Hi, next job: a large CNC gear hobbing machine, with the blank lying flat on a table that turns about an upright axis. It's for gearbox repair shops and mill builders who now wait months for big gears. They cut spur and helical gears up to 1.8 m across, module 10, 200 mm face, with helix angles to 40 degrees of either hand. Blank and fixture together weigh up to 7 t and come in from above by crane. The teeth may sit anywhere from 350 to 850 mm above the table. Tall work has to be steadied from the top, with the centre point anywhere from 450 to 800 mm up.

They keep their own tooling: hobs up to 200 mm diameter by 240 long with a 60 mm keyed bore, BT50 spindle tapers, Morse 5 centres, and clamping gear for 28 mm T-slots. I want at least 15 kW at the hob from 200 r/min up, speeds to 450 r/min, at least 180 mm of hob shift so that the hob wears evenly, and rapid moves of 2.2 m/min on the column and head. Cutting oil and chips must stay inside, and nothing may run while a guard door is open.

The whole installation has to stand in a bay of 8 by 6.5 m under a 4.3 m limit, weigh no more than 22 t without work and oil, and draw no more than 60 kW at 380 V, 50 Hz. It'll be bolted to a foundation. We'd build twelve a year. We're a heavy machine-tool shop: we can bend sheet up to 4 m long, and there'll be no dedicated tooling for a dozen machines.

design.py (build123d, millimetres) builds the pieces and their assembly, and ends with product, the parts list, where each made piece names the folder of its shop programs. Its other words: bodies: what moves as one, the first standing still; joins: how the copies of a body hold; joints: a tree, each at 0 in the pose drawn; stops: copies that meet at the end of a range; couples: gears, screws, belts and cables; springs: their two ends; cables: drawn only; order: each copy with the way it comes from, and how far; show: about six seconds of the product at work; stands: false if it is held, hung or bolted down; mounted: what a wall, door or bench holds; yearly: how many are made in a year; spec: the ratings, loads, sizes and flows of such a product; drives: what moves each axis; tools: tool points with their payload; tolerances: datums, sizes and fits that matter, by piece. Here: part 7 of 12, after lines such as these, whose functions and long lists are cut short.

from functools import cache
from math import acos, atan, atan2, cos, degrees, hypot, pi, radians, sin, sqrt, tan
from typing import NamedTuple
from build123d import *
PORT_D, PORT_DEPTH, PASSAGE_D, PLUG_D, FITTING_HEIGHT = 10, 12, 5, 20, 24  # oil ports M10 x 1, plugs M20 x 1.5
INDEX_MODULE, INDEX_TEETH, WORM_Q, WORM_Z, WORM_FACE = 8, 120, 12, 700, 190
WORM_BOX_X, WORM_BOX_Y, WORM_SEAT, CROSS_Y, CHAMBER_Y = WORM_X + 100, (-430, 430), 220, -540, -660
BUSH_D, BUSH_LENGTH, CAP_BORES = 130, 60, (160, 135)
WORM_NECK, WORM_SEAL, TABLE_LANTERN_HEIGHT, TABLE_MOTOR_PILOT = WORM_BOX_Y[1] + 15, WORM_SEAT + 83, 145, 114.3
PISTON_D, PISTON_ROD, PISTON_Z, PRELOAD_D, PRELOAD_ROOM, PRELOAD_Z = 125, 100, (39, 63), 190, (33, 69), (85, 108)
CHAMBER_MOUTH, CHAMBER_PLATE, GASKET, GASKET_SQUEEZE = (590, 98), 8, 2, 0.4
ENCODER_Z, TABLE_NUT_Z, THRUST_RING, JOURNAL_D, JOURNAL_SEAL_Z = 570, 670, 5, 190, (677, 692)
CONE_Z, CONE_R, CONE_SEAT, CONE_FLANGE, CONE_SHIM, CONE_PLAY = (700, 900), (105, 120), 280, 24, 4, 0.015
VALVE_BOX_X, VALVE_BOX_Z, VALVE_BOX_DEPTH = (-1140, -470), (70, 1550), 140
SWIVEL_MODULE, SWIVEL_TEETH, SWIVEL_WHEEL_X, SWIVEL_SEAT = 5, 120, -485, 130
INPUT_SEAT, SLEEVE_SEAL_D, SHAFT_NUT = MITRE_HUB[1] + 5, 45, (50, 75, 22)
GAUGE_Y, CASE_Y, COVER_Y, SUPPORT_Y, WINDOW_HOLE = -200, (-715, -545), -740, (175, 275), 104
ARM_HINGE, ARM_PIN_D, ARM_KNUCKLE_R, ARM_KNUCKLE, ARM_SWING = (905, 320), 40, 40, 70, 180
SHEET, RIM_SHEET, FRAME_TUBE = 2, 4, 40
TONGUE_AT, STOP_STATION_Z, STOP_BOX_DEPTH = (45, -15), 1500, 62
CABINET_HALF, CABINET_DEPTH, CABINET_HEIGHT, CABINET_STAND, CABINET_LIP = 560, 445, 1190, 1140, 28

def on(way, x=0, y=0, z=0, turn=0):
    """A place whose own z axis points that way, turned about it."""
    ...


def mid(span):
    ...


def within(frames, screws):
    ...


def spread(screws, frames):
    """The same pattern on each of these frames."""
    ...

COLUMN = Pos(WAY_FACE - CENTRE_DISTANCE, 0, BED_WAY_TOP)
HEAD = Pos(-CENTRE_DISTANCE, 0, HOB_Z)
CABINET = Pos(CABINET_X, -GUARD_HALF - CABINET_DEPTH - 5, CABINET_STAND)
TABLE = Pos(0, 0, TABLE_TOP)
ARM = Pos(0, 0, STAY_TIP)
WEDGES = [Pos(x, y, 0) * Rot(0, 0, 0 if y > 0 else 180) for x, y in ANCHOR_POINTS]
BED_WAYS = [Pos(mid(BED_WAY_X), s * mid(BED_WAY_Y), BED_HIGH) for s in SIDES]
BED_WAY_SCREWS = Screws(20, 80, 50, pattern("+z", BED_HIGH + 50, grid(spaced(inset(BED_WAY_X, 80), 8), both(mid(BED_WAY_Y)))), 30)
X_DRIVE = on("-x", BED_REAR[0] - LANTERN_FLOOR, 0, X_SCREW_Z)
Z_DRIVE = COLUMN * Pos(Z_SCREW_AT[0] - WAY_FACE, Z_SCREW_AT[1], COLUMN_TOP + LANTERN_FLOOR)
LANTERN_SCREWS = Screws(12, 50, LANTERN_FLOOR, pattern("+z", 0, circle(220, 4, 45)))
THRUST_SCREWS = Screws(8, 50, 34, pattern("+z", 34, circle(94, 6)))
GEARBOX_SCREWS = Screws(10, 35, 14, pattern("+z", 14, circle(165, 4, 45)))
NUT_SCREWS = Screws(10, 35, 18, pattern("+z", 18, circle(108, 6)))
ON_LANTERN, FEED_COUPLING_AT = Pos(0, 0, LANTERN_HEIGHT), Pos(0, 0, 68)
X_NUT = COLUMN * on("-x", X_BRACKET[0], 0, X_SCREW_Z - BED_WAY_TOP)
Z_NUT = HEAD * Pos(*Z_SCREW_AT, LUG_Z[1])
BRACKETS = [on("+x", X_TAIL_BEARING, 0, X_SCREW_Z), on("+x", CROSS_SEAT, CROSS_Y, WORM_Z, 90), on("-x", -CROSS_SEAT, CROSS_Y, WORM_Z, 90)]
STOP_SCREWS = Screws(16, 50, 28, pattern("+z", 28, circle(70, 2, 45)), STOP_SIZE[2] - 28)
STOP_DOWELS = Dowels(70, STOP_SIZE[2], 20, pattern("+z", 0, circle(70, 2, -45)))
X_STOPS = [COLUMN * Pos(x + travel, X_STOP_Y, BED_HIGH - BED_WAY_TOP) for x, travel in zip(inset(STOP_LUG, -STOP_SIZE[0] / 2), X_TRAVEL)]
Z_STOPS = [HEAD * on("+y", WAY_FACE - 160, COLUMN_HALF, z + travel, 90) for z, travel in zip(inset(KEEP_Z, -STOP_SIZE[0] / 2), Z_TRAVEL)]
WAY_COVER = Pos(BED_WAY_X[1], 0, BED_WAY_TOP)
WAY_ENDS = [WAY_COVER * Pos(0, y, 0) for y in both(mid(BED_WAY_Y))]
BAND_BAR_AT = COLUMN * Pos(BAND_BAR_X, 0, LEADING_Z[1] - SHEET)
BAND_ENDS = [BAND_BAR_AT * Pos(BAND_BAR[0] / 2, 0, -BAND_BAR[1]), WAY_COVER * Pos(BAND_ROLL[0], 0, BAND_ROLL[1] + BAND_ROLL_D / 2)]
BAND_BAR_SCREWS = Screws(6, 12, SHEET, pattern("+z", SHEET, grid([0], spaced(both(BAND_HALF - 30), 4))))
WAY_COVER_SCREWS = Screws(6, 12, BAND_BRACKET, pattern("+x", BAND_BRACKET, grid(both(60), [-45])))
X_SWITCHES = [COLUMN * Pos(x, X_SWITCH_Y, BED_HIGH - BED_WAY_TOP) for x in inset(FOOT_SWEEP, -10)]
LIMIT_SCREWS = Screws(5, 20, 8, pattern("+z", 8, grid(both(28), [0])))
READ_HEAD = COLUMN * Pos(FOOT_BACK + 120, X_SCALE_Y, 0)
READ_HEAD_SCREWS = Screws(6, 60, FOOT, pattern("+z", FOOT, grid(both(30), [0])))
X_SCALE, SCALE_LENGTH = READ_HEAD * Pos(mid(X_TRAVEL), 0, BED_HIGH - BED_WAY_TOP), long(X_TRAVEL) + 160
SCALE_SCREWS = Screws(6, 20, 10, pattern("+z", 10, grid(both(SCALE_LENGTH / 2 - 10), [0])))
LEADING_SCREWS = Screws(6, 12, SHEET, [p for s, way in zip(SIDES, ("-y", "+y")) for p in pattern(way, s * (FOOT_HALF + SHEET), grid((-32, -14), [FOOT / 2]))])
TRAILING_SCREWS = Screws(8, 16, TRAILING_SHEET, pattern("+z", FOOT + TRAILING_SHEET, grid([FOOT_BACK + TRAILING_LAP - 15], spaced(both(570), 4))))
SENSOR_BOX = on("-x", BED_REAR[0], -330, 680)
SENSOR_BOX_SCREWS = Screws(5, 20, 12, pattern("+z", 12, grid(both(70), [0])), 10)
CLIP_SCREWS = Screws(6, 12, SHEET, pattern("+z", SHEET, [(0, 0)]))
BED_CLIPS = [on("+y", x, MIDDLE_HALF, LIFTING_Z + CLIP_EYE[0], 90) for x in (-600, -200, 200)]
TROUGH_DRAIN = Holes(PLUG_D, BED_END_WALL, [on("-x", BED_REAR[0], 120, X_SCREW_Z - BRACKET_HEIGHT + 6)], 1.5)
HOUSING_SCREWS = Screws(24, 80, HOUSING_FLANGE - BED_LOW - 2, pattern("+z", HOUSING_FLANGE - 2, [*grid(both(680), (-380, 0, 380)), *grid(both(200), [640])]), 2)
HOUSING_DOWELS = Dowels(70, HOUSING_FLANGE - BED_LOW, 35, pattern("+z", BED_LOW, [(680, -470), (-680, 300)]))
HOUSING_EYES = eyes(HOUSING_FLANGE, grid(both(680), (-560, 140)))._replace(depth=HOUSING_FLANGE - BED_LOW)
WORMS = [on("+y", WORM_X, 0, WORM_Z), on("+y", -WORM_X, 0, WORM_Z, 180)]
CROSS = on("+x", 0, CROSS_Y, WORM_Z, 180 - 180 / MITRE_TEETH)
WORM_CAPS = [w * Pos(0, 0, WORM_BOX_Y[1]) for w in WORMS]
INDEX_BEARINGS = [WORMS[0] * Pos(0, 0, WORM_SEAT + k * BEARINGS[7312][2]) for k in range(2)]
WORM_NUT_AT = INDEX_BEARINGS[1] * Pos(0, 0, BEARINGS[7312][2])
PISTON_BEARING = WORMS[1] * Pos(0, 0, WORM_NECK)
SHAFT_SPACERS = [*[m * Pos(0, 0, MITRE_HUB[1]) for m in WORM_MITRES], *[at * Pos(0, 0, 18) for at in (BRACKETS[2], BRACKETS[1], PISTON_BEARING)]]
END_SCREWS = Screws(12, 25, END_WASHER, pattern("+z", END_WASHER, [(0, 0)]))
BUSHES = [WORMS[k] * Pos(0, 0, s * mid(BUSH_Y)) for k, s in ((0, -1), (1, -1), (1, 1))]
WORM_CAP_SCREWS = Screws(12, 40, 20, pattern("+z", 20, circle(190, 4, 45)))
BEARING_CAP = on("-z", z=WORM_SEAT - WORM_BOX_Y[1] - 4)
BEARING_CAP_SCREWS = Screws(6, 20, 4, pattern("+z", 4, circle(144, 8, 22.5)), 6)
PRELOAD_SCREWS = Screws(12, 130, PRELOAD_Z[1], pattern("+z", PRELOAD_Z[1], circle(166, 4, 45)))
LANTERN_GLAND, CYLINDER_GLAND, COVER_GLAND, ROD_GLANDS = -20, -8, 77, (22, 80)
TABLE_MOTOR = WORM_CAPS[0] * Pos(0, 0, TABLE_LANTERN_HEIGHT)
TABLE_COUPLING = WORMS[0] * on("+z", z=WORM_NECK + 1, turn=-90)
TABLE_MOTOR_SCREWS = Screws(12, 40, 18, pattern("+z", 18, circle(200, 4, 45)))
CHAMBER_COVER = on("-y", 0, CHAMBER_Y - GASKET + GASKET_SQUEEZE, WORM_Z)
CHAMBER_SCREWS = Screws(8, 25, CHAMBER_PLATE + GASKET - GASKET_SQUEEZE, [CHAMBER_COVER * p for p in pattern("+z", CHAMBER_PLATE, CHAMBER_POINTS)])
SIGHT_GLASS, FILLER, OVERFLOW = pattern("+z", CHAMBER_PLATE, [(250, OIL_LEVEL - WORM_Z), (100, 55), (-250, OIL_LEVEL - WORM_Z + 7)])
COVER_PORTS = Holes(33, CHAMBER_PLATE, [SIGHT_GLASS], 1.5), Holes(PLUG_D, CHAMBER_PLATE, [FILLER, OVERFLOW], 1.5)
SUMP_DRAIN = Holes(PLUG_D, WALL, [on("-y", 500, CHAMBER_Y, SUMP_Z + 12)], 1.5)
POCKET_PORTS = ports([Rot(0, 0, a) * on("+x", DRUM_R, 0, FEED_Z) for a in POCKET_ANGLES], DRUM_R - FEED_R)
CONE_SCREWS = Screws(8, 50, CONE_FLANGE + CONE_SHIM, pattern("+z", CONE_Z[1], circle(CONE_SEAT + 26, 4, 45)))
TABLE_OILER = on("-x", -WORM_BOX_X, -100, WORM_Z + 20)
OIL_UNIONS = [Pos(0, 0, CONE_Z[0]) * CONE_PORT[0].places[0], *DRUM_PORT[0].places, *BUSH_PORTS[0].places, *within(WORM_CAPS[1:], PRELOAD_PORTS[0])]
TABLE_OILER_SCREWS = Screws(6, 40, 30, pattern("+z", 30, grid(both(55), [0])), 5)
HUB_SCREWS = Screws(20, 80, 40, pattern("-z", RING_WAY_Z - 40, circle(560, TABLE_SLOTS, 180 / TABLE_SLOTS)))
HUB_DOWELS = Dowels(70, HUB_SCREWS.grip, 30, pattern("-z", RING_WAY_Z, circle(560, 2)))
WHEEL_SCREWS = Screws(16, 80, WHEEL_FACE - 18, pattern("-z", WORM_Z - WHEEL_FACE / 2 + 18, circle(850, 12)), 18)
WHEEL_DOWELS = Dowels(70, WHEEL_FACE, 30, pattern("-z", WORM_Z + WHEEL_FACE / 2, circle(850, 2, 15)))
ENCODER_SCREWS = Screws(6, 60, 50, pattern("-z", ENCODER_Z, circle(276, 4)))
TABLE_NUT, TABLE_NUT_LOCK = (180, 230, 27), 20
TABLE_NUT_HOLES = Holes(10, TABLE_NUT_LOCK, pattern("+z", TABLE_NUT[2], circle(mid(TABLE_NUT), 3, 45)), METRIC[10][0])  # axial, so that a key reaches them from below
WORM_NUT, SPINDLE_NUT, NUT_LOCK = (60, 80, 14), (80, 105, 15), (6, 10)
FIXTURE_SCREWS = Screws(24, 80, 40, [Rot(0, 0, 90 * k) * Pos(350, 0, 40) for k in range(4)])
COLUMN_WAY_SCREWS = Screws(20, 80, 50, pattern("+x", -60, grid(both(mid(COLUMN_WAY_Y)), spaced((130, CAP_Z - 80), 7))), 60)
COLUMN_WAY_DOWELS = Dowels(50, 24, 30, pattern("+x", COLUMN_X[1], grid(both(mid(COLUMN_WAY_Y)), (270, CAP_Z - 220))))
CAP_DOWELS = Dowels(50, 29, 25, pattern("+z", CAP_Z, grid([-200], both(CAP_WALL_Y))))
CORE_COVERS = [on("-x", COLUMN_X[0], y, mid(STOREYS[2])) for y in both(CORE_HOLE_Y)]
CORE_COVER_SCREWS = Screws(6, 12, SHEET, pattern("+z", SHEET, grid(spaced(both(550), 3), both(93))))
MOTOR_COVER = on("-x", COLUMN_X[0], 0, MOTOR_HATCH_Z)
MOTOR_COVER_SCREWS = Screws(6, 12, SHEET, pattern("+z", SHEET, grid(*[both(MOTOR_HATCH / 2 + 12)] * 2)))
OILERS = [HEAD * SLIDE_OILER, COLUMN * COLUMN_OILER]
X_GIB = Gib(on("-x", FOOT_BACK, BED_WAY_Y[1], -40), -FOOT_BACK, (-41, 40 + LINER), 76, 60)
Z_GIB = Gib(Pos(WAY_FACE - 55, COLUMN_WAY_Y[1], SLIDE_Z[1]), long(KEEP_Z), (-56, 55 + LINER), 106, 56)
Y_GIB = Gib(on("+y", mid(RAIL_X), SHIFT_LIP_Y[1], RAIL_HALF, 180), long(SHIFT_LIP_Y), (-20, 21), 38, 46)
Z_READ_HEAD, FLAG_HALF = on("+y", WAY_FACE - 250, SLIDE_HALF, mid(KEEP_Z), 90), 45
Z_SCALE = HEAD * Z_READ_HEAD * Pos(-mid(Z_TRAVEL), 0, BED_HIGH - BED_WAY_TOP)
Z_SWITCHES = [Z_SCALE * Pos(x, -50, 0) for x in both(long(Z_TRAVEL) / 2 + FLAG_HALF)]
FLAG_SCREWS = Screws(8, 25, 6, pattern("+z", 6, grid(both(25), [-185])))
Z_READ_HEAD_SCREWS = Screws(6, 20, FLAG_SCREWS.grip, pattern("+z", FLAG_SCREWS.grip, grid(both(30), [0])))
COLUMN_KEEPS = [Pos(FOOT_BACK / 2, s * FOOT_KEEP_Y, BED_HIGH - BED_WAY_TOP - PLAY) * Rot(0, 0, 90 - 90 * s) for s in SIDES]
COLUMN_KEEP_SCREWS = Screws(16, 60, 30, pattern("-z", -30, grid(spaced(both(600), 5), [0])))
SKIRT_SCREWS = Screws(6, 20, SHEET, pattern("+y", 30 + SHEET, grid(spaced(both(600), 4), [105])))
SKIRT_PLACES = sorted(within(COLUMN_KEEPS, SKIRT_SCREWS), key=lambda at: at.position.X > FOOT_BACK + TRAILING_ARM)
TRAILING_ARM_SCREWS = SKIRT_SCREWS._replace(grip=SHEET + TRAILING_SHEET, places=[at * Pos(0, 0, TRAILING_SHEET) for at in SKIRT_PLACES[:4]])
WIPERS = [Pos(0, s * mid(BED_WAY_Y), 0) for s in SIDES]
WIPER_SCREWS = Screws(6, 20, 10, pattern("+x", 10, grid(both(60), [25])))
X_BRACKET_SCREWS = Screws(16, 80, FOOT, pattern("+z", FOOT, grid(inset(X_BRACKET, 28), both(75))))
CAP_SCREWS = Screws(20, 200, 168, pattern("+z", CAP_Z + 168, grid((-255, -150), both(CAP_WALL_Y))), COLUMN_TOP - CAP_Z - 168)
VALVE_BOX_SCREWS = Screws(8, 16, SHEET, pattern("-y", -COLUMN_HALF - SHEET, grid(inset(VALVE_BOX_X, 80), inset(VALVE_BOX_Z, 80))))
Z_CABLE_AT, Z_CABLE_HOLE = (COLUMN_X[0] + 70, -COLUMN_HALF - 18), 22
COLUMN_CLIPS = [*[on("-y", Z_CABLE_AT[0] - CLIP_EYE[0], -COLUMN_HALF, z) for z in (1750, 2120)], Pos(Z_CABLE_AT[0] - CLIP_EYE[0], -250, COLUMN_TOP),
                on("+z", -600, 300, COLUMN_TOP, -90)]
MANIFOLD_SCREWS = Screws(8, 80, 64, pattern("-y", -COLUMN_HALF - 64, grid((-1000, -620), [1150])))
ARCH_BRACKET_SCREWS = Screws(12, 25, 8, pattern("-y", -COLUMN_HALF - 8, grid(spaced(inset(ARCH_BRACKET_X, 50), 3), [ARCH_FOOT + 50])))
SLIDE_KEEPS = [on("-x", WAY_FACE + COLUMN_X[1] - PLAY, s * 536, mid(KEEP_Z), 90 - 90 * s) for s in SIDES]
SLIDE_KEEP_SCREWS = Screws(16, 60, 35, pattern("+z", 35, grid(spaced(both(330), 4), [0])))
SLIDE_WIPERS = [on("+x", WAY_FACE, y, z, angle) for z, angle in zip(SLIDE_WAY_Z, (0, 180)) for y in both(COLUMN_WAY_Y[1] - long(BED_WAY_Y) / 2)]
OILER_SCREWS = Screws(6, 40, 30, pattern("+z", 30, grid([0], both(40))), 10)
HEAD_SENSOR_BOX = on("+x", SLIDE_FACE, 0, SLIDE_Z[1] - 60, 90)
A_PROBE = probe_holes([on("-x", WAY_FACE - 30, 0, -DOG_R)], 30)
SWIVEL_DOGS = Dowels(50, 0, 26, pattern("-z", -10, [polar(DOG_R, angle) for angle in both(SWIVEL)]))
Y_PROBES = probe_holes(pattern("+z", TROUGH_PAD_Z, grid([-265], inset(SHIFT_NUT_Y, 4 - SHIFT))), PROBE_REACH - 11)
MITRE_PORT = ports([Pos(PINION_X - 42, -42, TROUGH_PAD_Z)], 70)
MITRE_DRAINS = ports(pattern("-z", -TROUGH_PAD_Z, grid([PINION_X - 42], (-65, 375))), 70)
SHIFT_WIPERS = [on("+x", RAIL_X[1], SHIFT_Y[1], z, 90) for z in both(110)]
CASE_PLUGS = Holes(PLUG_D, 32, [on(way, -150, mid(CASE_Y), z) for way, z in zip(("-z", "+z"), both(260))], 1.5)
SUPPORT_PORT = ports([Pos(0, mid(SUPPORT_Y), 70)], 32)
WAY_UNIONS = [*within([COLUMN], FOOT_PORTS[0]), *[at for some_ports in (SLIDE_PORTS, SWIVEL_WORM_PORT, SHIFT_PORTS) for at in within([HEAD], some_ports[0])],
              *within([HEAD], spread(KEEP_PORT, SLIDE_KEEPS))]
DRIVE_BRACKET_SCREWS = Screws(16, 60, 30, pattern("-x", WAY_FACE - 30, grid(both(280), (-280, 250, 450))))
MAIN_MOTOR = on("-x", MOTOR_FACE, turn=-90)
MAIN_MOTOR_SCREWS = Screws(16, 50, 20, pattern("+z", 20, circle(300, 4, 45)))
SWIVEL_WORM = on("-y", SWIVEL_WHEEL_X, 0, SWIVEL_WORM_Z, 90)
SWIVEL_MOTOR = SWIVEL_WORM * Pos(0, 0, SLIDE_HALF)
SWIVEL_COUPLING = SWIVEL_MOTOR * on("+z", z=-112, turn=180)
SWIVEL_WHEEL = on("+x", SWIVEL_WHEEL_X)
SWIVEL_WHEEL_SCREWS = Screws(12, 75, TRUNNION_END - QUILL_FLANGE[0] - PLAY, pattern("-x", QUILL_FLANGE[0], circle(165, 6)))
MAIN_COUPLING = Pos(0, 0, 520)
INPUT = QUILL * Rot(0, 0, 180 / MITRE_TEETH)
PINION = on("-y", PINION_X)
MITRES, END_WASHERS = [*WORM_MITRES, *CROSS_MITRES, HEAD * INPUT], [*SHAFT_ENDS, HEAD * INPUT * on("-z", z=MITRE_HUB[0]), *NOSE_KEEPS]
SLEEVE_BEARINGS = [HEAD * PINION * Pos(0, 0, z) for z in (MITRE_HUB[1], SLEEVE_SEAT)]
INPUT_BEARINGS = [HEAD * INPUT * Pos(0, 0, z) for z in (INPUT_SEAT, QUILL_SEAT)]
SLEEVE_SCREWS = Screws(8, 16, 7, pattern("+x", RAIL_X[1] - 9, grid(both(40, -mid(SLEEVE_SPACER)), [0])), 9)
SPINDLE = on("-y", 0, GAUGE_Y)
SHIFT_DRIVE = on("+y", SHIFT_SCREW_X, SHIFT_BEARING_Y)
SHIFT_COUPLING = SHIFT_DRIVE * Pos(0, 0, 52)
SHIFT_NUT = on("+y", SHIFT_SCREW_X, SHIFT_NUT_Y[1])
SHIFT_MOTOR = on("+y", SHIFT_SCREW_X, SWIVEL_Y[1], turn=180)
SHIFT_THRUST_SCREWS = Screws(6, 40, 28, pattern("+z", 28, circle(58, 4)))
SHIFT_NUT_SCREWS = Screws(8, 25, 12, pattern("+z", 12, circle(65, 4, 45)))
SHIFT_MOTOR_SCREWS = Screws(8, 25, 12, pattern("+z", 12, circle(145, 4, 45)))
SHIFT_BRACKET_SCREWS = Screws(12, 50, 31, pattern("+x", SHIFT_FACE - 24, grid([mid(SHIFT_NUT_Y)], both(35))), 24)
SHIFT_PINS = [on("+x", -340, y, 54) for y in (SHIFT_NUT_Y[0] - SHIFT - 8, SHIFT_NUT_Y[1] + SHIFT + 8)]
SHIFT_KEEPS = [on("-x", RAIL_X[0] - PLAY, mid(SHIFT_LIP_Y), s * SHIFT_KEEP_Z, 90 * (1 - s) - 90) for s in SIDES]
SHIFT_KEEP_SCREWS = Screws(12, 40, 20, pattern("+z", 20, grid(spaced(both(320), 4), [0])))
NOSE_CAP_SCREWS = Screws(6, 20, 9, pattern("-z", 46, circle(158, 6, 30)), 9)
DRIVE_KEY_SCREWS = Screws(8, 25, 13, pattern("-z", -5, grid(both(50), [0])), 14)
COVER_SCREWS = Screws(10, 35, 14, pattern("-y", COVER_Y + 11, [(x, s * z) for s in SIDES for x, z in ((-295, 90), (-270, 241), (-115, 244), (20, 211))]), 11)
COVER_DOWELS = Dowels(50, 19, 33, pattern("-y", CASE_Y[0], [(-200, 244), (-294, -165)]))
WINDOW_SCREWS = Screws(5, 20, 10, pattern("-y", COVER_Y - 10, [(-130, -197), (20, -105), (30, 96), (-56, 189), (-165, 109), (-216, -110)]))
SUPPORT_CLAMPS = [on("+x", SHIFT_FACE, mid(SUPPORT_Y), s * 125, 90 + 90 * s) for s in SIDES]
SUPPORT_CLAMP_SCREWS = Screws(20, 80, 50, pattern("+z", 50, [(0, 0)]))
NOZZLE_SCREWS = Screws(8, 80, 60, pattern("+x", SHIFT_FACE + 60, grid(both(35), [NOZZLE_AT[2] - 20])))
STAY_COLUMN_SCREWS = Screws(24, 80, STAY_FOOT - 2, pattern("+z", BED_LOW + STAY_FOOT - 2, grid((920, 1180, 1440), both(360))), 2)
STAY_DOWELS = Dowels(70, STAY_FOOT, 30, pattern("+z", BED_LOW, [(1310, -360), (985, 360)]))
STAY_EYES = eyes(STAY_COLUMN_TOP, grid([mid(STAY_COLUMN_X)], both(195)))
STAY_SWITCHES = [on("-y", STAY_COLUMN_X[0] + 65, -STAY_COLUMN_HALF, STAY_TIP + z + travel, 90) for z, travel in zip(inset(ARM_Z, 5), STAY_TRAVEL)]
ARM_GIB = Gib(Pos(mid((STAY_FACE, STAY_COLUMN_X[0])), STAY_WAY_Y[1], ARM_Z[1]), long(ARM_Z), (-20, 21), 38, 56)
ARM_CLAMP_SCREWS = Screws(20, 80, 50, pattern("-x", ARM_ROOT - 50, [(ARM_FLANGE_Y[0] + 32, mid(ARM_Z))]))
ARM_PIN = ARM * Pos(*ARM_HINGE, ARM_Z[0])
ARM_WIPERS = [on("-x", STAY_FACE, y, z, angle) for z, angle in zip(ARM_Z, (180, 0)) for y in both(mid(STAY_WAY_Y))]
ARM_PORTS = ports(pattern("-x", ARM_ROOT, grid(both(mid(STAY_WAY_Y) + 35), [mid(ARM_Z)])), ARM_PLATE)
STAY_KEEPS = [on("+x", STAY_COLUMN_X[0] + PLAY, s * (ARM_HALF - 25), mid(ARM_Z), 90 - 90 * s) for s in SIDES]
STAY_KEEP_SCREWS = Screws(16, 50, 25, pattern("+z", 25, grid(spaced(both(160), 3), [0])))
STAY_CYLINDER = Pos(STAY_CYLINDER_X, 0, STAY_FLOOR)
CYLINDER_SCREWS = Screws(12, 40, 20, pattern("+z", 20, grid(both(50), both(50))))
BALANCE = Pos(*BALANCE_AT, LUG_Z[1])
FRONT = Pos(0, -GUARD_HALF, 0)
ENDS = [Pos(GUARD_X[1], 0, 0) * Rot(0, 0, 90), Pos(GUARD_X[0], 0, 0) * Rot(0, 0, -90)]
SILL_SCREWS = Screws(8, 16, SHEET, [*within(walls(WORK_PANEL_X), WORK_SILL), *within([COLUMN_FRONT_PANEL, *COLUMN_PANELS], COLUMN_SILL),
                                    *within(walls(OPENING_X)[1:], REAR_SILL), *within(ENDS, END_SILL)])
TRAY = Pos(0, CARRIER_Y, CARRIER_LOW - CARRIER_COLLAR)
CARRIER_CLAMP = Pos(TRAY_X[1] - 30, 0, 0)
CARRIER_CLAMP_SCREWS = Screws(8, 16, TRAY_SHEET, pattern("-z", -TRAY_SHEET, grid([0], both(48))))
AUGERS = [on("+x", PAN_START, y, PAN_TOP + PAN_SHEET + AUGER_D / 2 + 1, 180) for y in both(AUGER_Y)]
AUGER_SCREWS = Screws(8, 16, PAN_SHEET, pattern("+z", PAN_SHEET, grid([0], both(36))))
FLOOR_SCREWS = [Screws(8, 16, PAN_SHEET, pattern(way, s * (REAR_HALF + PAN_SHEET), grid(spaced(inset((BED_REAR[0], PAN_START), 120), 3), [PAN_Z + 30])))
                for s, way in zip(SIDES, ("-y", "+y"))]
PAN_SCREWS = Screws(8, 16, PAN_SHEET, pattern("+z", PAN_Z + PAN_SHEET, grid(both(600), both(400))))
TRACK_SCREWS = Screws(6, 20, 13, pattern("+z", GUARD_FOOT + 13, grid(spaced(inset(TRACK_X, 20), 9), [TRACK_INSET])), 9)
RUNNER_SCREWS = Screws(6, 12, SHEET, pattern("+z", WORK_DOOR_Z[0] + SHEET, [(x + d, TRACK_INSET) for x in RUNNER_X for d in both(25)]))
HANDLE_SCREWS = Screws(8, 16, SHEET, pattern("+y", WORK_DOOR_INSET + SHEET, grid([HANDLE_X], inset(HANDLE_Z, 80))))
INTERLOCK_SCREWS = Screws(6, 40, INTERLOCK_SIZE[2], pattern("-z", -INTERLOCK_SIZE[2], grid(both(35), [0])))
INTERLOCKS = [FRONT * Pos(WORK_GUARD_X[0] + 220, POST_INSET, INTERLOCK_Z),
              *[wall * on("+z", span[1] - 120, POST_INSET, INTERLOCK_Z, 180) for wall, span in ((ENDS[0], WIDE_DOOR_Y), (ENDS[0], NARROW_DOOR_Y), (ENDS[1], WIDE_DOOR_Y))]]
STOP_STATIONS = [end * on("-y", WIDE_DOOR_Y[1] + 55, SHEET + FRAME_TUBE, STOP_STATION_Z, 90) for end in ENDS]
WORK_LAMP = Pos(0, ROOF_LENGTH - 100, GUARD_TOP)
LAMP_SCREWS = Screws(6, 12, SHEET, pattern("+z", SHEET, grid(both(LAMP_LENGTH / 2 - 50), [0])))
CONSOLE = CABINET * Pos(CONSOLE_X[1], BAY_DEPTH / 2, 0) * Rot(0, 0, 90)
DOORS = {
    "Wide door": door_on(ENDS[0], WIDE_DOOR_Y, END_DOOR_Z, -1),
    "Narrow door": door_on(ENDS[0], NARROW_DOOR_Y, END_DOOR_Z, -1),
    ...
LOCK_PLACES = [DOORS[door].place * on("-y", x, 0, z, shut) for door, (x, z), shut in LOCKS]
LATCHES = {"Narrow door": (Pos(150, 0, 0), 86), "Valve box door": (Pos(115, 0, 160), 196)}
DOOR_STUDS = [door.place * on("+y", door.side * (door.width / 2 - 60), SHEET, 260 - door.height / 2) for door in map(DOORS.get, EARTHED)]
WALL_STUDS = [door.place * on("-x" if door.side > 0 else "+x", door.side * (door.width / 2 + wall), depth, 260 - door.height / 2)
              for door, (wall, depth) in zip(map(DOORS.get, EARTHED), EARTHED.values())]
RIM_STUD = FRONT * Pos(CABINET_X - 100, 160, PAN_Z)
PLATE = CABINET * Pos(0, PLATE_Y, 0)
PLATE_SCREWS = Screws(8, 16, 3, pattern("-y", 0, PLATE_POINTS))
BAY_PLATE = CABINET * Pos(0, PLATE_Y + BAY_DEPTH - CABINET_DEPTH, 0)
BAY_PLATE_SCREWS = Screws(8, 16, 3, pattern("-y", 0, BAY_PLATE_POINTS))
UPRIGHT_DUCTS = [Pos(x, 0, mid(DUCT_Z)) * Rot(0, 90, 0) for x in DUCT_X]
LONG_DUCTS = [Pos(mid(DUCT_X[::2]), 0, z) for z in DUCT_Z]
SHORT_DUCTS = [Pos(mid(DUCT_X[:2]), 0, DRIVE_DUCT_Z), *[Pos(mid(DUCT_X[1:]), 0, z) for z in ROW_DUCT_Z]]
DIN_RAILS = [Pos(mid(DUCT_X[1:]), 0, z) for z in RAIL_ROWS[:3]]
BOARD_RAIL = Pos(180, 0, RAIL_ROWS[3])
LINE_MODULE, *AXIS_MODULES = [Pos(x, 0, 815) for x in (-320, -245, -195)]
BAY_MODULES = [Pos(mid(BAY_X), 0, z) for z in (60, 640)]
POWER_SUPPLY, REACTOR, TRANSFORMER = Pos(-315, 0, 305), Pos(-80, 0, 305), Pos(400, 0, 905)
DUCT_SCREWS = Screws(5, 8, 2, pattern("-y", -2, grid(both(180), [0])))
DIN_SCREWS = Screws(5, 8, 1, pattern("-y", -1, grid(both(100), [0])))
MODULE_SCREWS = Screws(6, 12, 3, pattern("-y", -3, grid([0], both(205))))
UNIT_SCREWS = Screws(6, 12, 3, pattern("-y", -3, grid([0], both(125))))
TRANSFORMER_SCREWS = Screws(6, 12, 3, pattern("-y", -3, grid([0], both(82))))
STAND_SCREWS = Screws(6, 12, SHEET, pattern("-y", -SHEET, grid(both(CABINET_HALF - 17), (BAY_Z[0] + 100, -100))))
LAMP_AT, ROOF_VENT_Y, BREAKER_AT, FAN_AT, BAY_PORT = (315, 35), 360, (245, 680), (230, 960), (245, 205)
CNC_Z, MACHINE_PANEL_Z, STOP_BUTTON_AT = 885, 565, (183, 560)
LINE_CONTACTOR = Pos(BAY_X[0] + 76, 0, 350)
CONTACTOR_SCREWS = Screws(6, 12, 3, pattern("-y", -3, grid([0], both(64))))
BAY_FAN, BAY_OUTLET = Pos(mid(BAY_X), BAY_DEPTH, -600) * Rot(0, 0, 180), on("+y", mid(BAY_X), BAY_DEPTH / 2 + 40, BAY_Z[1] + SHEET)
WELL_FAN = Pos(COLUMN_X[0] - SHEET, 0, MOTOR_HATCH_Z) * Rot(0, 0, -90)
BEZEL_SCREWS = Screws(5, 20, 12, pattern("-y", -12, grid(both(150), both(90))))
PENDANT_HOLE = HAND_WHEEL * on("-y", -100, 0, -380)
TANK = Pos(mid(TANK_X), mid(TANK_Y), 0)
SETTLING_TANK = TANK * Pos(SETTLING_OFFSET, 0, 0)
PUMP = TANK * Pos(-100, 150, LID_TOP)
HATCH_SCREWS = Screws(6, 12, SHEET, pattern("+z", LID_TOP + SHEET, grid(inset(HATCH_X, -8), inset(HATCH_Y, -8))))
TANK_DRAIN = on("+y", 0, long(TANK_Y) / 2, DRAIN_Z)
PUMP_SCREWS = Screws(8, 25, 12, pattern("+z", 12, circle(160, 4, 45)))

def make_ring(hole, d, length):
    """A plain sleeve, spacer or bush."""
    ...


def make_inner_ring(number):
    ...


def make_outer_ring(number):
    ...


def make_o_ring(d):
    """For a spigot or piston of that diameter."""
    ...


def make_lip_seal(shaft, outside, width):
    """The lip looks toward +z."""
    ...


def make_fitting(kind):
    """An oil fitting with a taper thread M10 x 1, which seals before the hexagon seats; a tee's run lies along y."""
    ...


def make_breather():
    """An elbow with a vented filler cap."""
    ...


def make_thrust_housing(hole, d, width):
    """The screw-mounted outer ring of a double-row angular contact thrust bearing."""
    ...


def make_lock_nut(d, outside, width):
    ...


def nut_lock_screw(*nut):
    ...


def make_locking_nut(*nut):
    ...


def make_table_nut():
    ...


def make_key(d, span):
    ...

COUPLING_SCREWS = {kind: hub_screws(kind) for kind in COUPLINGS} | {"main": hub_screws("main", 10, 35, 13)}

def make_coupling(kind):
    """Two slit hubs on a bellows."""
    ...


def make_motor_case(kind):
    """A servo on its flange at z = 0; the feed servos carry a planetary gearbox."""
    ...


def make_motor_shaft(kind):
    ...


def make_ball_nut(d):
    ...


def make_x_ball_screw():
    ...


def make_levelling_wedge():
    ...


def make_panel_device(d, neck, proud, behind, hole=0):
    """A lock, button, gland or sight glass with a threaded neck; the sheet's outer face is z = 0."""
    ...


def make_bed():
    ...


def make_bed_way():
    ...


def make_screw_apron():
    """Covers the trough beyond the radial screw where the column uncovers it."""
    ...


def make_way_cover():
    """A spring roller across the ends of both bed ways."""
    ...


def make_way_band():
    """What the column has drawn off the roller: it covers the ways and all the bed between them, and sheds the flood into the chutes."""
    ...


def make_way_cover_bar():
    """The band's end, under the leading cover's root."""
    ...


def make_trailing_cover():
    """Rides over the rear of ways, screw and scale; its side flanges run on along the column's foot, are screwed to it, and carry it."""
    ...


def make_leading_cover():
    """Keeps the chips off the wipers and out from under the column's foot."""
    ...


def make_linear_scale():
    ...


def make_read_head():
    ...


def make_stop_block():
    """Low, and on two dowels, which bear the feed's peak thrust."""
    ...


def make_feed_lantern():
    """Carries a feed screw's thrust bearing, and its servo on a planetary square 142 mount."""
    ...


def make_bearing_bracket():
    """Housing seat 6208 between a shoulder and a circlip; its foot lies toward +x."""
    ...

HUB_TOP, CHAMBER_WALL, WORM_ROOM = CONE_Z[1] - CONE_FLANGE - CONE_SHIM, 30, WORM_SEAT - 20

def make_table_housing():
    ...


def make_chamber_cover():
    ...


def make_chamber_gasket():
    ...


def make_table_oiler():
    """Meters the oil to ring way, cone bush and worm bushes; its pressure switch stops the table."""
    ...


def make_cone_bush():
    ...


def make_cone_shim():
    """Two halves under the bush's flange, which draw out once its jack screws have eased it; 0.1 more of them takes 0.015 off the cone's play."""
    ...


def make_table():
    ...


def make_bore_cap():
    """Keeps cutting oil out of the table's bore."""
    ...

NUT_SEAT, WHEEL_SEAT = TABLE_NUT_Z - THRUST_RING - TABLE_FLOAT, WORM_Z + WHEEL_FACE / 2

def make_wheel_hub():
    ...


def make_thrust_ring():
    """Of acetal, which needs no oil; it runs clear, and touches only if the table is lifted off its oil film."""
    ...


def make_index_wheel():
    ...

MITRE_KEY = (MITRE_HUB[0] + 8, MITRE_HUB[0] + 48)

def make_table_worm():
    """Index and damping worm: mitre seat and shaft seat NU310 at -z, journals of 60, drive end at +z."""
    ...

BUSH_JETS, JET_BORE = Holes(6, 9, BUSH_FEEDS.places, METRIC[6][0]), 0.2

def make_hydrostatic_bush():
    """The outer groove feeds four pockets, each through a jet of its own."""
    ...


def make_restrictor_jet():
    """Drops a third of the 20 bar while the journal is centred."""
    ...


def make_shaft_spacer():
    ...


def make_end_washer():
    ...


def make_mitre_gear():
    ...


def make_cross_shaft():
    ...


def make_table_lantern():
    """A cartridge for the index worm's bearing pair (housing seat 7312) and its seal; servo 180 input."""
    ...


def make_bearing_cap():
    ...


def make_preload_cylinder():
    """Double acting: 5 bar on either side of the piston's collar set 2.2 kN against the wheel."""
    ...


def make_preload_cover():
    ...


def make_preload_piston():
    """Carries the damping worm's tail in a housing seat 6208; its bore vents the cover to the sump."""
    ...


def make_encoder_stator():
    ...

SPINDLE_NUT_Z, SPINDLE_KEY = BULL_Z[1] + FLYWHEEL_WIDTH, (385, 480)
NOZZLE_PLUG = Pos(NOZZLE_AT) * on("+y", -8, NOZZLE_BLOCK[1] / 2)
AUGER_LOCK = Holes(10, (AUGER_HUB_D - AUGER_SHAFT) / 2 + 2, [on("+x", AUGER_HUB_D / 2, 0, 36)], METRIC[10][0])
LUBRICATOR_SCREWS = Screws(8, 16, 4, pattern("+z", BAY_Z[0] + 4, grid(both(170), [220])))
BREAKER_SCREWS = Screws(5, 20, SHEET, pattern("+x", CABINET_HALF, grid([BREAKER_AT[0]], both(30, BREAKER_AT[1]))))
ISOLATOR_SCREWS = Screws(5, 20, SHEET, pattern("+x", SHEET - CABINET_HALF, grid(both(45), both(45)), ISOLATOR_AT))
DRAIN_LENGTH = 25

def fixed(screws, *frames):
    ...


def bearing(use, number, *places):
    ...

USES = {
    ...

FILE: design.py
    "X limit switch": ("Limit switch", X_SWITCHES),
    "X limit screw": fixed(LIMIT_SCREWS, *X_SWITCHES),
    "X scale screw": fixed(SCALE_SCREWS, X_SCALE),
    "Read head screw": fixed(READ_HEAD_SCREWS, READ_HEAD),
    "Sensor box": ("Junction box", [SENSOR_BOX]),
    "Sensor box screw": fixed(SENSOR_BOX_SCREWS, SENSOR_BOX),
    "Trough plug": ("Screw plug", [TROUGH_DRAIN.places[0]]),
    "Trailing cover screw": fixed(TRAILING_SCREWS, COLUMN),
    "Leading cover screw": fixed(LEADING_SCREWS, COLUMN),
    "Housing screw": fixed(HOUSING_SCREWS),
    "Housing dowel": ("Dowel 16x70", HOUSING_DOWELS.pins),
    "Housing eye bolt": ("Eye bolt", HOUSING_EYES.places),
    "Sump plug": ("Screw plug", [SUMP_DRAIN.places[0]]),
    "Chamber screw": fixed(CHAMBER_SCREWS),
    "Table distributor screw": fixed(TABLE_OILER_SCREWS, TABLE_OILER),
    "Oil union": ("Tube union", OIL_UNIONS),
    "Encoder screw": fixed(ENCODER_SCREWS),
    "Cone screw": fixed(CONE_SCREWS),
    "Bearing cap screw": fixed(BEARING_CAP_SCREWS, WORM_CAPS[0] * BEARING_CAP),
    "Worm cap screw": fixed(WORM_CAP_SCREWS, *WORM_CAPS[:1]),
    "Preload screw": fixed(PRELOAD_SCREWS, *WORM_CAPS[1:]),
    "Table motor screw": fixed(TABLE_MOTOR_SCREWS, TABLE_MOTOR),
    "Piston circlip": ("Bore circlip", [SHAFT_SPACERS[-1]]),
    "End screw": fixed(END_SCREWS, *END_WASHERS),
    "Table coupling screw": fixed(COUPLING_SCREWS["table"], TABLE_COUPLING),
    "Hub screw": fixed(HUB_SCREWS),
    "Hub dowel": ("Dowel 16x70", HUB_DOWELS.pins),
    "Wheel screw": fixed(WHEEL_SCREWS),
    "Wheel dowel": ("Dowel 16x70", WHEEL_DOWELS.pins),
    "Fixture screw": fixed(FIXTURE_SCREWS, TABLE),
    "Column way screw": fixed(COLUMN_WAY_SCREWS, COLUMN),
    "Column way dowel": ("Dowel 16x50", [COLUMN * at for at in COLUMN_WAY_DOWELS.pins]),
    "Bed clip": ("Cable clip", BED_CLIPS),
    "Bed clip screw": fixed(CLIP_SCREWS, *BED_CLIPS),

    "Column clip": ("Cable clip", [COLUMN * at for at in COLUMN_CLIPS]),
    "Column clip screw": fixed(CLIP_SCREWS, *[COLUMN * at for at in COLUMN_CLIPS]),
    "Carrier clamp screw": fixed(CARRIER_CLAMP_SCREWS, TRAY * CARRIER_CLAMP),
    "Core cover screw": fixed(CORE_COVER_SCREWS, *[COLUMN * at for at in CORE_COVERS]),
    "Way oil union": ("Tube union", WAY_UNIONS),
    "Z scale screw": fixed(SCALE_SCREWS, Z_SCALE),
    "Z limit switch": ("Limit switch", Z_SWITCHES),
    "Z limit screw": fixed(LIMIT_SCREWS, *Z_SWITCHES),
    "Column keep screw": fixed(COLUMN_KEEP_SCREWS, *[COLUMN * p for p in COLUMN_KEEPS]),
    "Skirt screw": fixed(SKIRT_SCREWS._replace(places=SKIRT_PLACES[4:]), COLUMN),
    "Trailing arm screw": fixed(TRAILING_ARM_SCREWS, COLUMN),
    "Column gib screw": fixed(X_GIB.screws, COLUMN),
    "Wiper screw": fixed(WIPER_SCREWS, *[COLUMN * p for p in WIPERS]),
    "X bracket screw": fixed(X_BRACKET_SCREWS, COLUMN),
    "Cap screw": fixed(CAP_SCREWS, COLUMN),
    "Cap dowel": ("Dowel 16x50", [COLUMN * at for at in CAP_DOWELS.pins]),
    "Z stop screw": fixed(STOP_SCREWS, *Z_STOPS),
    "Valve box screw": fixed(VALVE_BOX_SCREWS, COLUMN),
    "Manifold screw": fixed(MANIFOLD_SCREWS, COLUMN),
    "Arch bracket screw": fixed(ARCH_BRACKET_SCREWS, COLUMN),
    "Z lantern screw": fixed(LANTERN_SCREWS, Z_DRIVE),
    "Z thrust screw": fixed(THRUST_SCREWS, Z_DRIVE),
    "Z motor screw": fixed(GEARBOX_SCREWS, Z_DRIVE * ON_LANTERN),
    "Z coupling screw": fixed(COUPLING_SCREWS["feed"], Z_DRIVE * FEED_COUPLING_AT),
    "Z nut screw": fixed(NUT_SCREWS, Z_NUT),
    "Slide keep screw": fixed(SLIDE_KEEP_SCREWS, *[HEAD * p for p in SLIDE_KEEPS]),
    "Slide gib screw": fixed(Z_GIB.screws, HEAD),
    "Slide wiper screw": fixed(spread(WIPER_SCREWS, SLIDE_WIPERS), HEAD),
    "Distributor screw": fixed(OILER_SCREWS, *OILERS),
    "Flag screw": fixed(FLAG_SCREWS, HEAD * Z_READ_HEAD),
    "Z read head screw": fixed(Z_READ_HEAD_SCREWS, HEAD * Z_READ_HEAD),
    "Head sensor box": ("Junction box", [HEAD * HEAD_SENSOR_BOX]),
    "Head sensor box screw": fixed(SENSOR_BOX_SCREWS, HEAD * HEAD_SENSOR_BOX),
    "A limit switch": ("Head limit switch", [HEAD * A_PROBE[0].places[0]]),
    "Drive bracket screw": fixed(DRIVE_BRACKET_SCREWS, HEAD),
    "Balance screw": fixed(CYLINDER_SCREWS, HEAD * BALANCE),
    "Swivel motor screw": fixed(GEARBOX_SCREWS, HEAD * SWIVEL_MOTOR),
    "Swivel coupling screw": fixed(COUPLING_SCREWS["feed"], HEAD * SWIVEL_COUPLING),
    "Swivel wheel screw": fixed(SWIVEL_WHEEL_SCREWS, HEAD),
    "Swivel dog": ("Dowel 16x50", [HEAD * SWIVEL_WHEEL * at for at in SWIVEL_DOGS.pins]),
    "Y limit switch": ("Head limit switch", within([HEAD], Y_PROBES[0])),
    "Y thrust screw": fixed(SHIFT_THRUST_SCREWS, HEAD * SHIFT_DRIVE),
    "Y motor screw": fixed(SHIFT_MOTOR_SCREWS, HEAD * SHIFT_MOTOR),
    "Main motor screw": fixed(MAIN_MOTOR_SCREWS, HEAD * MAIN_MOTOR),
    "Y coupling screw": fixed(COUPLING_SCREWS["shift"], HEAD * SHIFT_COUPLING),
    "Main coupling screw": fixed(COUPLING_SCREWS["main"], HEAD * INPUT * MAIN_COUPLING),
    "Sleeve screw": fixed(SLEEVE_SCREWS, HEAD),
    "Shift keep screw": fixed(SHIFT_KEEP_SCREWS, *[HEAD * p for p in SHIFT_KEEPS]),
    "Shift gib screw": fixed(Y_GIB.screws, HEAD),
    "Shift wiper screw": fixed(WIPER_SCREWS, *[HEAD * at for at in SHIFT_WIPERS]),
    "Gear case plug": ("Screw plug", within([HEAD], CASE_PLUGS)),
    "Y bracket screw": fixed(SHIFT_BRACKET_SCREWS, HEAD),
    "Y nut screw": fixed(SHIFT_NUT_SCREWS, HEAD * SHIFT_NUT),
    "Cover screw": fixed(COVER_SCREWS, HEAD),
    "Cover dowel": ("Dowel 16x50", [HEAD * at for at in COVER_DOWELS.pins]),
    "Window screw": fixed(WINDOW_SCREWS, HEAD),
    "Nose cap screw": fixed(NOSE_CAP_SCREWS, HEAD * SPINDLE),
    "Support nipple": ("Lubricating nipple", [HEAD * SUPPORT_PORT[0].places[0]]),
    "Support clamp screw": fixed(SUPPORT_CLAMP_SCREWS, *[HEAD * p for p in SUPPORT_CLAMPS]),
    "Nozzle screw": fixed(NOZZLE_SCREWS, HEAD),
    "Drive key screw": fixed(DRIVE_KEY_SCREWS, HEAD * SPINDLE),
    "Support column screw": fixed(STAY_COLUMN_SCREWS),
    "Support column dowel": ("Dowel 16x70", STAY_DOWELS.pins),
    "Support column eye bolt": ("Eye bolt", STAY_EYES.places),
    "Workstay limit switch": ("Limit switch", STAY_SWITCHES),
    "Workstay limit screw": fixed(LIMIT_SCREWS, *STAY_SWITCHES),
    "Barrel screw": fixed(CYLINDER_SCREWS, STAY_CYLINDER),
    "Arm keep screw": fixed(STAY_KEEP_SCREWS, *[ARM * p for p in STAY_KEEPS]),
    "Arm gib screw": fixed(ARM_GIB.screws, ARM),
    "Arm wiper screw": fixed(WIPER_SCREWS, *[ARM * p for p in ARM_WIPERS]),
    "Oil nipple": ("Lubricating nipple", within([ARM], ARM_PORTS[0])),
    "Pan screw": fixed(PAN_SCREWS),
    "Sill screw": fixed(SILL_SCREWS),
    "Track screw": fixed(TRACK_SCREWS, FRONT),
    "Switch screw": fixed(INTERLOCK_SCREWS, *INTERLOCKS),
    "Lamp screw": fixed(LAMP_SCREWS, *[end * WORK_LAMP for end in ENDS]),
    "Lock back nut": ("Panel nut", [at * on("-z", z=-SHEET) for at in LOCK_PLACES]),
    "Stack lamp nut": ("Panel nut", [CABINET * on("-z", *LAMP_AT, CABINET_HEIGHT - SHEET)]),
    "Stop button nut": ("Panel nut", [CONSOLE * on("+y", STOP_BUTTON_AT[0], SHEET, STOP_BUTTON_AT[1])]),
    "Door stud": ("Earth stud", DOOR_STUDS),
    "Wall stud": ("Earth stud", WALL_STUDS),
    "Rim stud": ("Earth stud", [RIM_STUD]),
    "Handle screw": fixed(HANDLE_SCREWS, FRONT),
    "Runner screw": fixed(RUNNER_SCREWS, FRONT),
    "Stand screw": fixed(STAND_SCREWS, CABINET),
    "Lubricator screw": fixed(LUBRICATOR_SCREWS, CABINET),
    "Isolator screw": fixed(ISOLATOR_SCREWS, CABINET),
    "Bay plate screw": fixed(BAY_PLATE_SCREWS, BAY_PLATE),
    "Bay module screw": fixed(MODULE_SCREWS, *[BAY_PLATE * p for p in BAY_MODULES]),
    "Plate screw": fixed(PLATE_SCREWS, PLATE),
    "Duct screw": fixed(DUCT_SCREWS, *[PLATE * p for p in UPRIGHT_DUCTS + LONG_DUCTS + SHORT_DUCTS]),
    "Rail screw": fixed(DIN_SCREWS, *[PLATE * p for p in (*DIN_RAILS, BOARD_RAIL)]),
    "Module screw": fixed(MODULE_SCREWS, *[PLATE * p for p in (LINE_MODULE, *AXIS_MODULES)]),
    "Unit screw": fixed(UNIT_SCREWS, PLATE * POWER_SUPPLY, PLATE * REACTOR),
    "Transformer screw": fixed(TRANSFORMER_SCREWS, PLATE * TRANSFORMER),
    "Bezel screw": fixed(BEZEL_SCREWS, *[CONSOLE * Pos(0, 0, z) for z in (CNC_Z, MACHINE_PANEL_Z)]),
    "Hatch screw": fixed(HATCH_SCREWS, TANK),
    "Tank plug": ("Screw plug", [at * TANK_DRAIN * Pos(0, 0, DRAIN_LENGTH) for at in (TANK, SETTLING_TANK)]),
    "Pump screw": fixed(PUMP_SCREWS, PUMP),
    "Bed way plug": ("Way plug", [at * Pos(0, 0, BED_WAY_SCREWS.sunk) for at in BED_WAY_SCREWS.places]),
    "Column way plug": ("Way plug", [COLUMN * at * Pos(0, 0, COLUMN_WAY_SCREWS.sunk) for at in COLUMN_WAY_SCREWS.places]),
    "X stop dowel": ("Dowel 16x70", spread(STOP_DOWELS, X_STOPS).pins),
    "Z stop dowel": ("Dowel 16x70", spread(STOP_DOWELS, Z_STOPS).pins),
    "Shift stop pin": ("Dowel 16x70", [HEAD * at for at in SHIFT_PINS]),
    "Way cover hanger": fixed(BAND_BAR_SCREWS, BAND_BAR_AT),
    "Way cover screw": fixed(WAY_COVER_SCREWS, *WAY_ENDS),
    "Column gib jack": ("Screw M10x50", [COLUMN * X_GIB.jack_screw]),
    "Slide gib jack": ("Screw M10x50", [HEAD * Z_GIB.jack_screw]),
    "Shift gib jack": ("Screw M10x50", [HEAD * Y_GIB.jack_screw]),
    "Arm gib jack": ("Screw M10x50", [ARM * ARM_GIB.jack_screw]),
    "Table nut lock": ("Locking screw", within([on("-z", z=NUT_SEAT)], TABLE_NUT_HOLES)),
    "Auger lock": ("Locking screw", [at * Pos(0, 0, TABLE_NUT_LOCK - AUGER_LOCK.depth) for at in within(AUGERS, AUGER_LOCK)]),
    "Worm nut lock": ("Nut locking screw", [WORM_NUT_AT * nut_lock_screw(*WORM_NUT)]),
    "Spindle nut lock": ("Nut locking screw", [HEAD * SPINDLE * Pos(0, 0, SPINDLE_NUT_Z) * nut_lock_screw(*SPINDLE_NUT)]),
    "Motor cover screw": fixed(MOTOR_COVER_SCREWS, COLUMN * MOTOR_COVER),
    "Well fan": ("Large filter fan", [COLUMN * WELL_FAN]),
    "Bay fan": ("Large filter fan", [CABINET * BAY_FAN]),
    "Bay roof fan": ("Large filter fan", [CABINET * BAY_OUTLET]),
    "Mitre oil union": ("Tube union", within([HEAD], MITRE_PORT[0])),
    "Mitre drain": ("Tube union", within([HEAD], MITRE_DRAINS[0])),
    "Gallery plug": ("Screw plug", [HEAD * NOZZLE_PLUG]),
    "Arm clamp screw": fixed(ARM_CLAMP_SCREWS, ARM),
    "Arm circlip": ("Shaft circlip", [ARM_PIN * on("-z")]),
    "Auger motor screw": fixed(AUGER_SCREWS, *AUGERS),
    "Front floor screw": fixed(FLOOR_SCREWS[0]),
    "Rear floor screw": fixed(FLOOR_SCREWS[1]),
    "Stop box screw": fixed(INTERLOCK_SCREWS, *STOP_STATIONS),
    "Console stop": ("Stop button", [CONSOLE * on("-y", STOP_BUTTON_AT[0], 0, STOP_BUTTON_AT[1])]),
    "Guard stop": ("Stop button", [at * on("-z", z=-STOP_BOX_DEPTH) for at in STOP_STATIONS]),
    "Breaker screw": fixed(BREAKER_SCREWS, CABINET),
    "Valve box grommet": ("Small grommet", [COLUMN * Pos(*Z_CABLE_AT, VALVE_BOX_Z[1] + SHEET)]),
    "Pendant grommet": ("Small grommet", [PENDANT_HOLE]),
    "Narrow door latch": ("Paddle latch", [DOORS["Narrow door"].place * LATCHES["Narrow door"][0]]),
    "Valve box latch": ("Paddle latch", [DOORS["Valve box door"].place * LATCHES["Valve box door"][0]]),
    "Line contactor screw": fixed(CONTACTOR_SCREWS, BAY_PLATE * LINE_CONTACTOR),
    **bearing("X tail bearing", 6208, BRACKETS[0]),
    **bearing("Index nose bearing", "NU310", WORMS[0] * Pos(0, 0, WORM_BOX_Y[0])),
    **bearing("Damping nose bearing", "NU310", WORMS[1] * Pos(0, 0, WORM_BOX_Y[0])),
    **bearing("Piston bearing", 6208, PISTON_BEARING),
    **bearing("Cross bearing", 6208, *BRACKETS[1:]),
    **bearing("Swivel bearing", 6208, *[HEAD * SWIVEL_WORM * Pos(0, 0, z) for z in (-SWIVEL_SEAT - 18, SWIVEL_SEAT)]),
    **bearing("Input bearing", 32010, *INPUT_BEARINGS),
    **bearing("Sleeve bearing", 32010, *SLEEVE_BEARINGS),
    **bearing("Pinion bearing", 6208, *[HEAD * PINION * Pos(0, 0, z) for z in (2 - CASE_Y[1], -CASE_Y[0])]),
}


def on_spindle(z):
    return HEAD * SPINDLE * Pos(0, 0, z)


def places_of(piece):
    return [at for name, places in USES.values() if name == piece for at in places]


if __name__ == "__main__":
    assembly = Compound(children=[
        # Bed
        Location() * make_bed(),  # Bed-1
        *[at * make_levelling_wedge() for at in WEDGES],  # Levelling wedge
        *[at * make_bed_way() for at in BED_WAYS],  # Bed way
        Location() * make_screw_apron(),  # Screw apron-1
        WAY_COVER * make_way_cover(),  # Way cover-1
        BAND_ENDS[0] * Rot(0, 90, 0) * make_way_band(),  # Way band-1
        BAND_BAR_AT * make_way_cover_bar(),  # Way cover bar-1
        *[at * make_stop_block() for at in X_STOPS + Z_STOPS],  # Stop block
        *[at * make_bearing_bracket() for at in BRACKETS],  # Bearing bracket
        *[at * make_feed_lantern() for at in (X_DRIVE, Z_DRIVE)],  # Feed lantern
        *[at * make_thrust_housing(70, 115, THRUST_SCREWS.grip) for at in places_of("Feed thrust bearing outer")],  # Feed thrust bearing outer
        *[at * make_ring(50, 70, THRUST_SCREWS.grip) for at in places_of("Feed thrust bearing inner")],  # Feed thrust bearing inner
        *[at * make_motor_case("feed") for at in places_of("Feed motor")],  # Feed motor
        *[at * make_motor_shaft("feed") for at in places_of("Feed motor shaft")],  # Feed motor shaft
        X_DRIVE * make_x_ball_screw(),  # X ball screw-1
        *[at * make_lock_nut(*SHAFT_NUT) for at in places_of("Feed lock nut")],  # Feed lock nut
        *[at * make_coupling("feed") for at in places_of("Feed coupling")],  # Feed coupling
        X_NUT * make_ball_nut(63),  # X ball nut-1
        *[at * make_linear_scale() for at in places_of("Linear scale")],  # Linear scale
        *[at * make_read_head() for at in places_of("Read head")],  # Read head
        COLUMN * make_trailing_cover(),  # Trailing cover-1
        COLUMN * make_leading_cover(),  # Leading cover-1
        # Table unit
        Location() * make_table_housing(),  # Table housing-1
        CHAMBER_COVER * Pos(0, 0, -GASKET) * make_chamber_gasket(),  # Chamber gasket-1
        CHAMBER_COVER * make_chamber_cover(),  # Chamber cover-1
        CHAMBER_COVER * SIGHT_GLASS * make_panel_device(40, COVER_PORTS[0].d, 10, 10),  # Oil sight glass-1
        CHAMBER_COVER * FILLER * make_breather(),  # Filler breather-1
        CHAMBER_COVER * OVERFLOW * make_panel_device(27, PLUG_D, 35, 10, 14),  # Overflow union-1
        Pos(0, 0, JOURNAL_SEAL_Z[0]) * make_lip_seal(JOURNAL_D, 220, 15),  # Journal seal-1
        TABLE_OILER * make_table_oiler(),  # Table oil distributor-1
        *[at * make_fitting("tee") for at in POCKET_PORTS[0].places],  # Restrictor tee
        Pos(0, 0, CONE_Z[0]) * make_cone_bush(),  # Cone bush-1
        *[on("+z", z=HUB_TOP, turn=angle) * make_cone_shim() for angle in (0, 180)],  # Cone shim
        Pos(0, 0, ENCODER_Z) * make_encoder_stator(),  # Encoder stator-1
        WORM_CAPS[0] * make_table_lantern(),  # Table lantern-1

        WORM_CAPS[0] * Pos(0, 0, LANTERN_GLAND) * make_o_ring(CAP_BORES[0]),  # Lantern O-ring-1
        WORMS[0] * on("-z", z=WORM_SEAL + 8) * make_lip_seal(50, 72, 8),  # Worm seal-1
        WORM_CAPS[0] * BEARING_CAP * make_bearing_cap(),  # Bearing cap-1
        WORM_CAPS[1] * make_preload_cylinder(),  # Preload cylinder-1
        WORM_CAPS[1] * make_preload_piston(),  # Preload piston-1
        WORM_CAPS[1] * make_preload_cover(),  # Preload cover-1
        WORM_CAPS[1] * Pos(0, 0, CYLINDER_GLAND) * make_o_ring(CAP_BORES[1]),  # Cylinder O-ring-1
        *[WORM_CAPS[1] * Pos(0, 0, z) * make_o_ring(PISTON_ROD) for z in ROD_GLANDS],  # Rod O-ring
        *[WORM_CAPS[1] * Pos(0, 0, z) * make_o_ring(PISTON_D) for z in (mid(PISTON_Z), COVER_GLAND)],  # Piston O-ring
        *[at * make_shaft_spacer() for at in (*SHAFT_SPACERS, ARM_PIN * Pos(0, 0, ARM_KNUCKLE))],  # Shaft spacer
        *[at * make_end_washer() for at in END_WASHERS],  # End washer
        *[at * make_hydrostatic_bush() for at in BUSHES],  # Hydrostatic bush
        *[at * make_restrictor_jet() for at in within(BUSHES, BUSH_JETS)],  # Restrictor jet
        TABLE_MOTOR * make_motor_case("table"),  # Table motor-1
        TABLE_MOTOR * make_motor_shaft("table"),  # Table motor shaft-1
        *[at * make_inner_ring(7312) for at in INDEX_BEARINGS],  # Index bearing inner
        *[at * make_outer_ring(7312) for at in INDEX_BEARINGS],  # Index bearing outer
        *[at * make_table_worm() for at in WORMS],  # Table worm
        *[at * make_mitre_gear() for at in MITRES],  # Mitre gear
        *[at * make_key(40, MITRE_KEY) for at in MITRES],  # Mitre key
        WORM_NUT_AT * make_locking_nut(*WORM_NUT),  # Worm lock nut-1
        TABLE_COUPLING * make_coupling("table"),  # Table coupling-1
        CROSS * make_cross_shaft(),  # Cross shaft-1
        TABLE * make_table(),  # Table-1
        Location() * make_wheel_hub(),  # Wheel hub-1
        Pos(0, 0, WORM_Z) * make_index_wheel(),  # Index wheel-1
        Pos(0, 0, NUT_SEAT) * make_thrust_ring(),  # Thrust ring-1
        on("-z", z=NUT_SEAT) * make_table_nut(),  # Table nut-1
        Pos(0, 0, ENCODER_Z) * make_ring(160, 200, 50),  # Encoder rotor-1
        on("-z", z=ENCODER_Z) * make_lock_nut(155, 200, 25),  # Encoder nut-1
        TABLE * make_bore_cap(),  # Bore cap-1
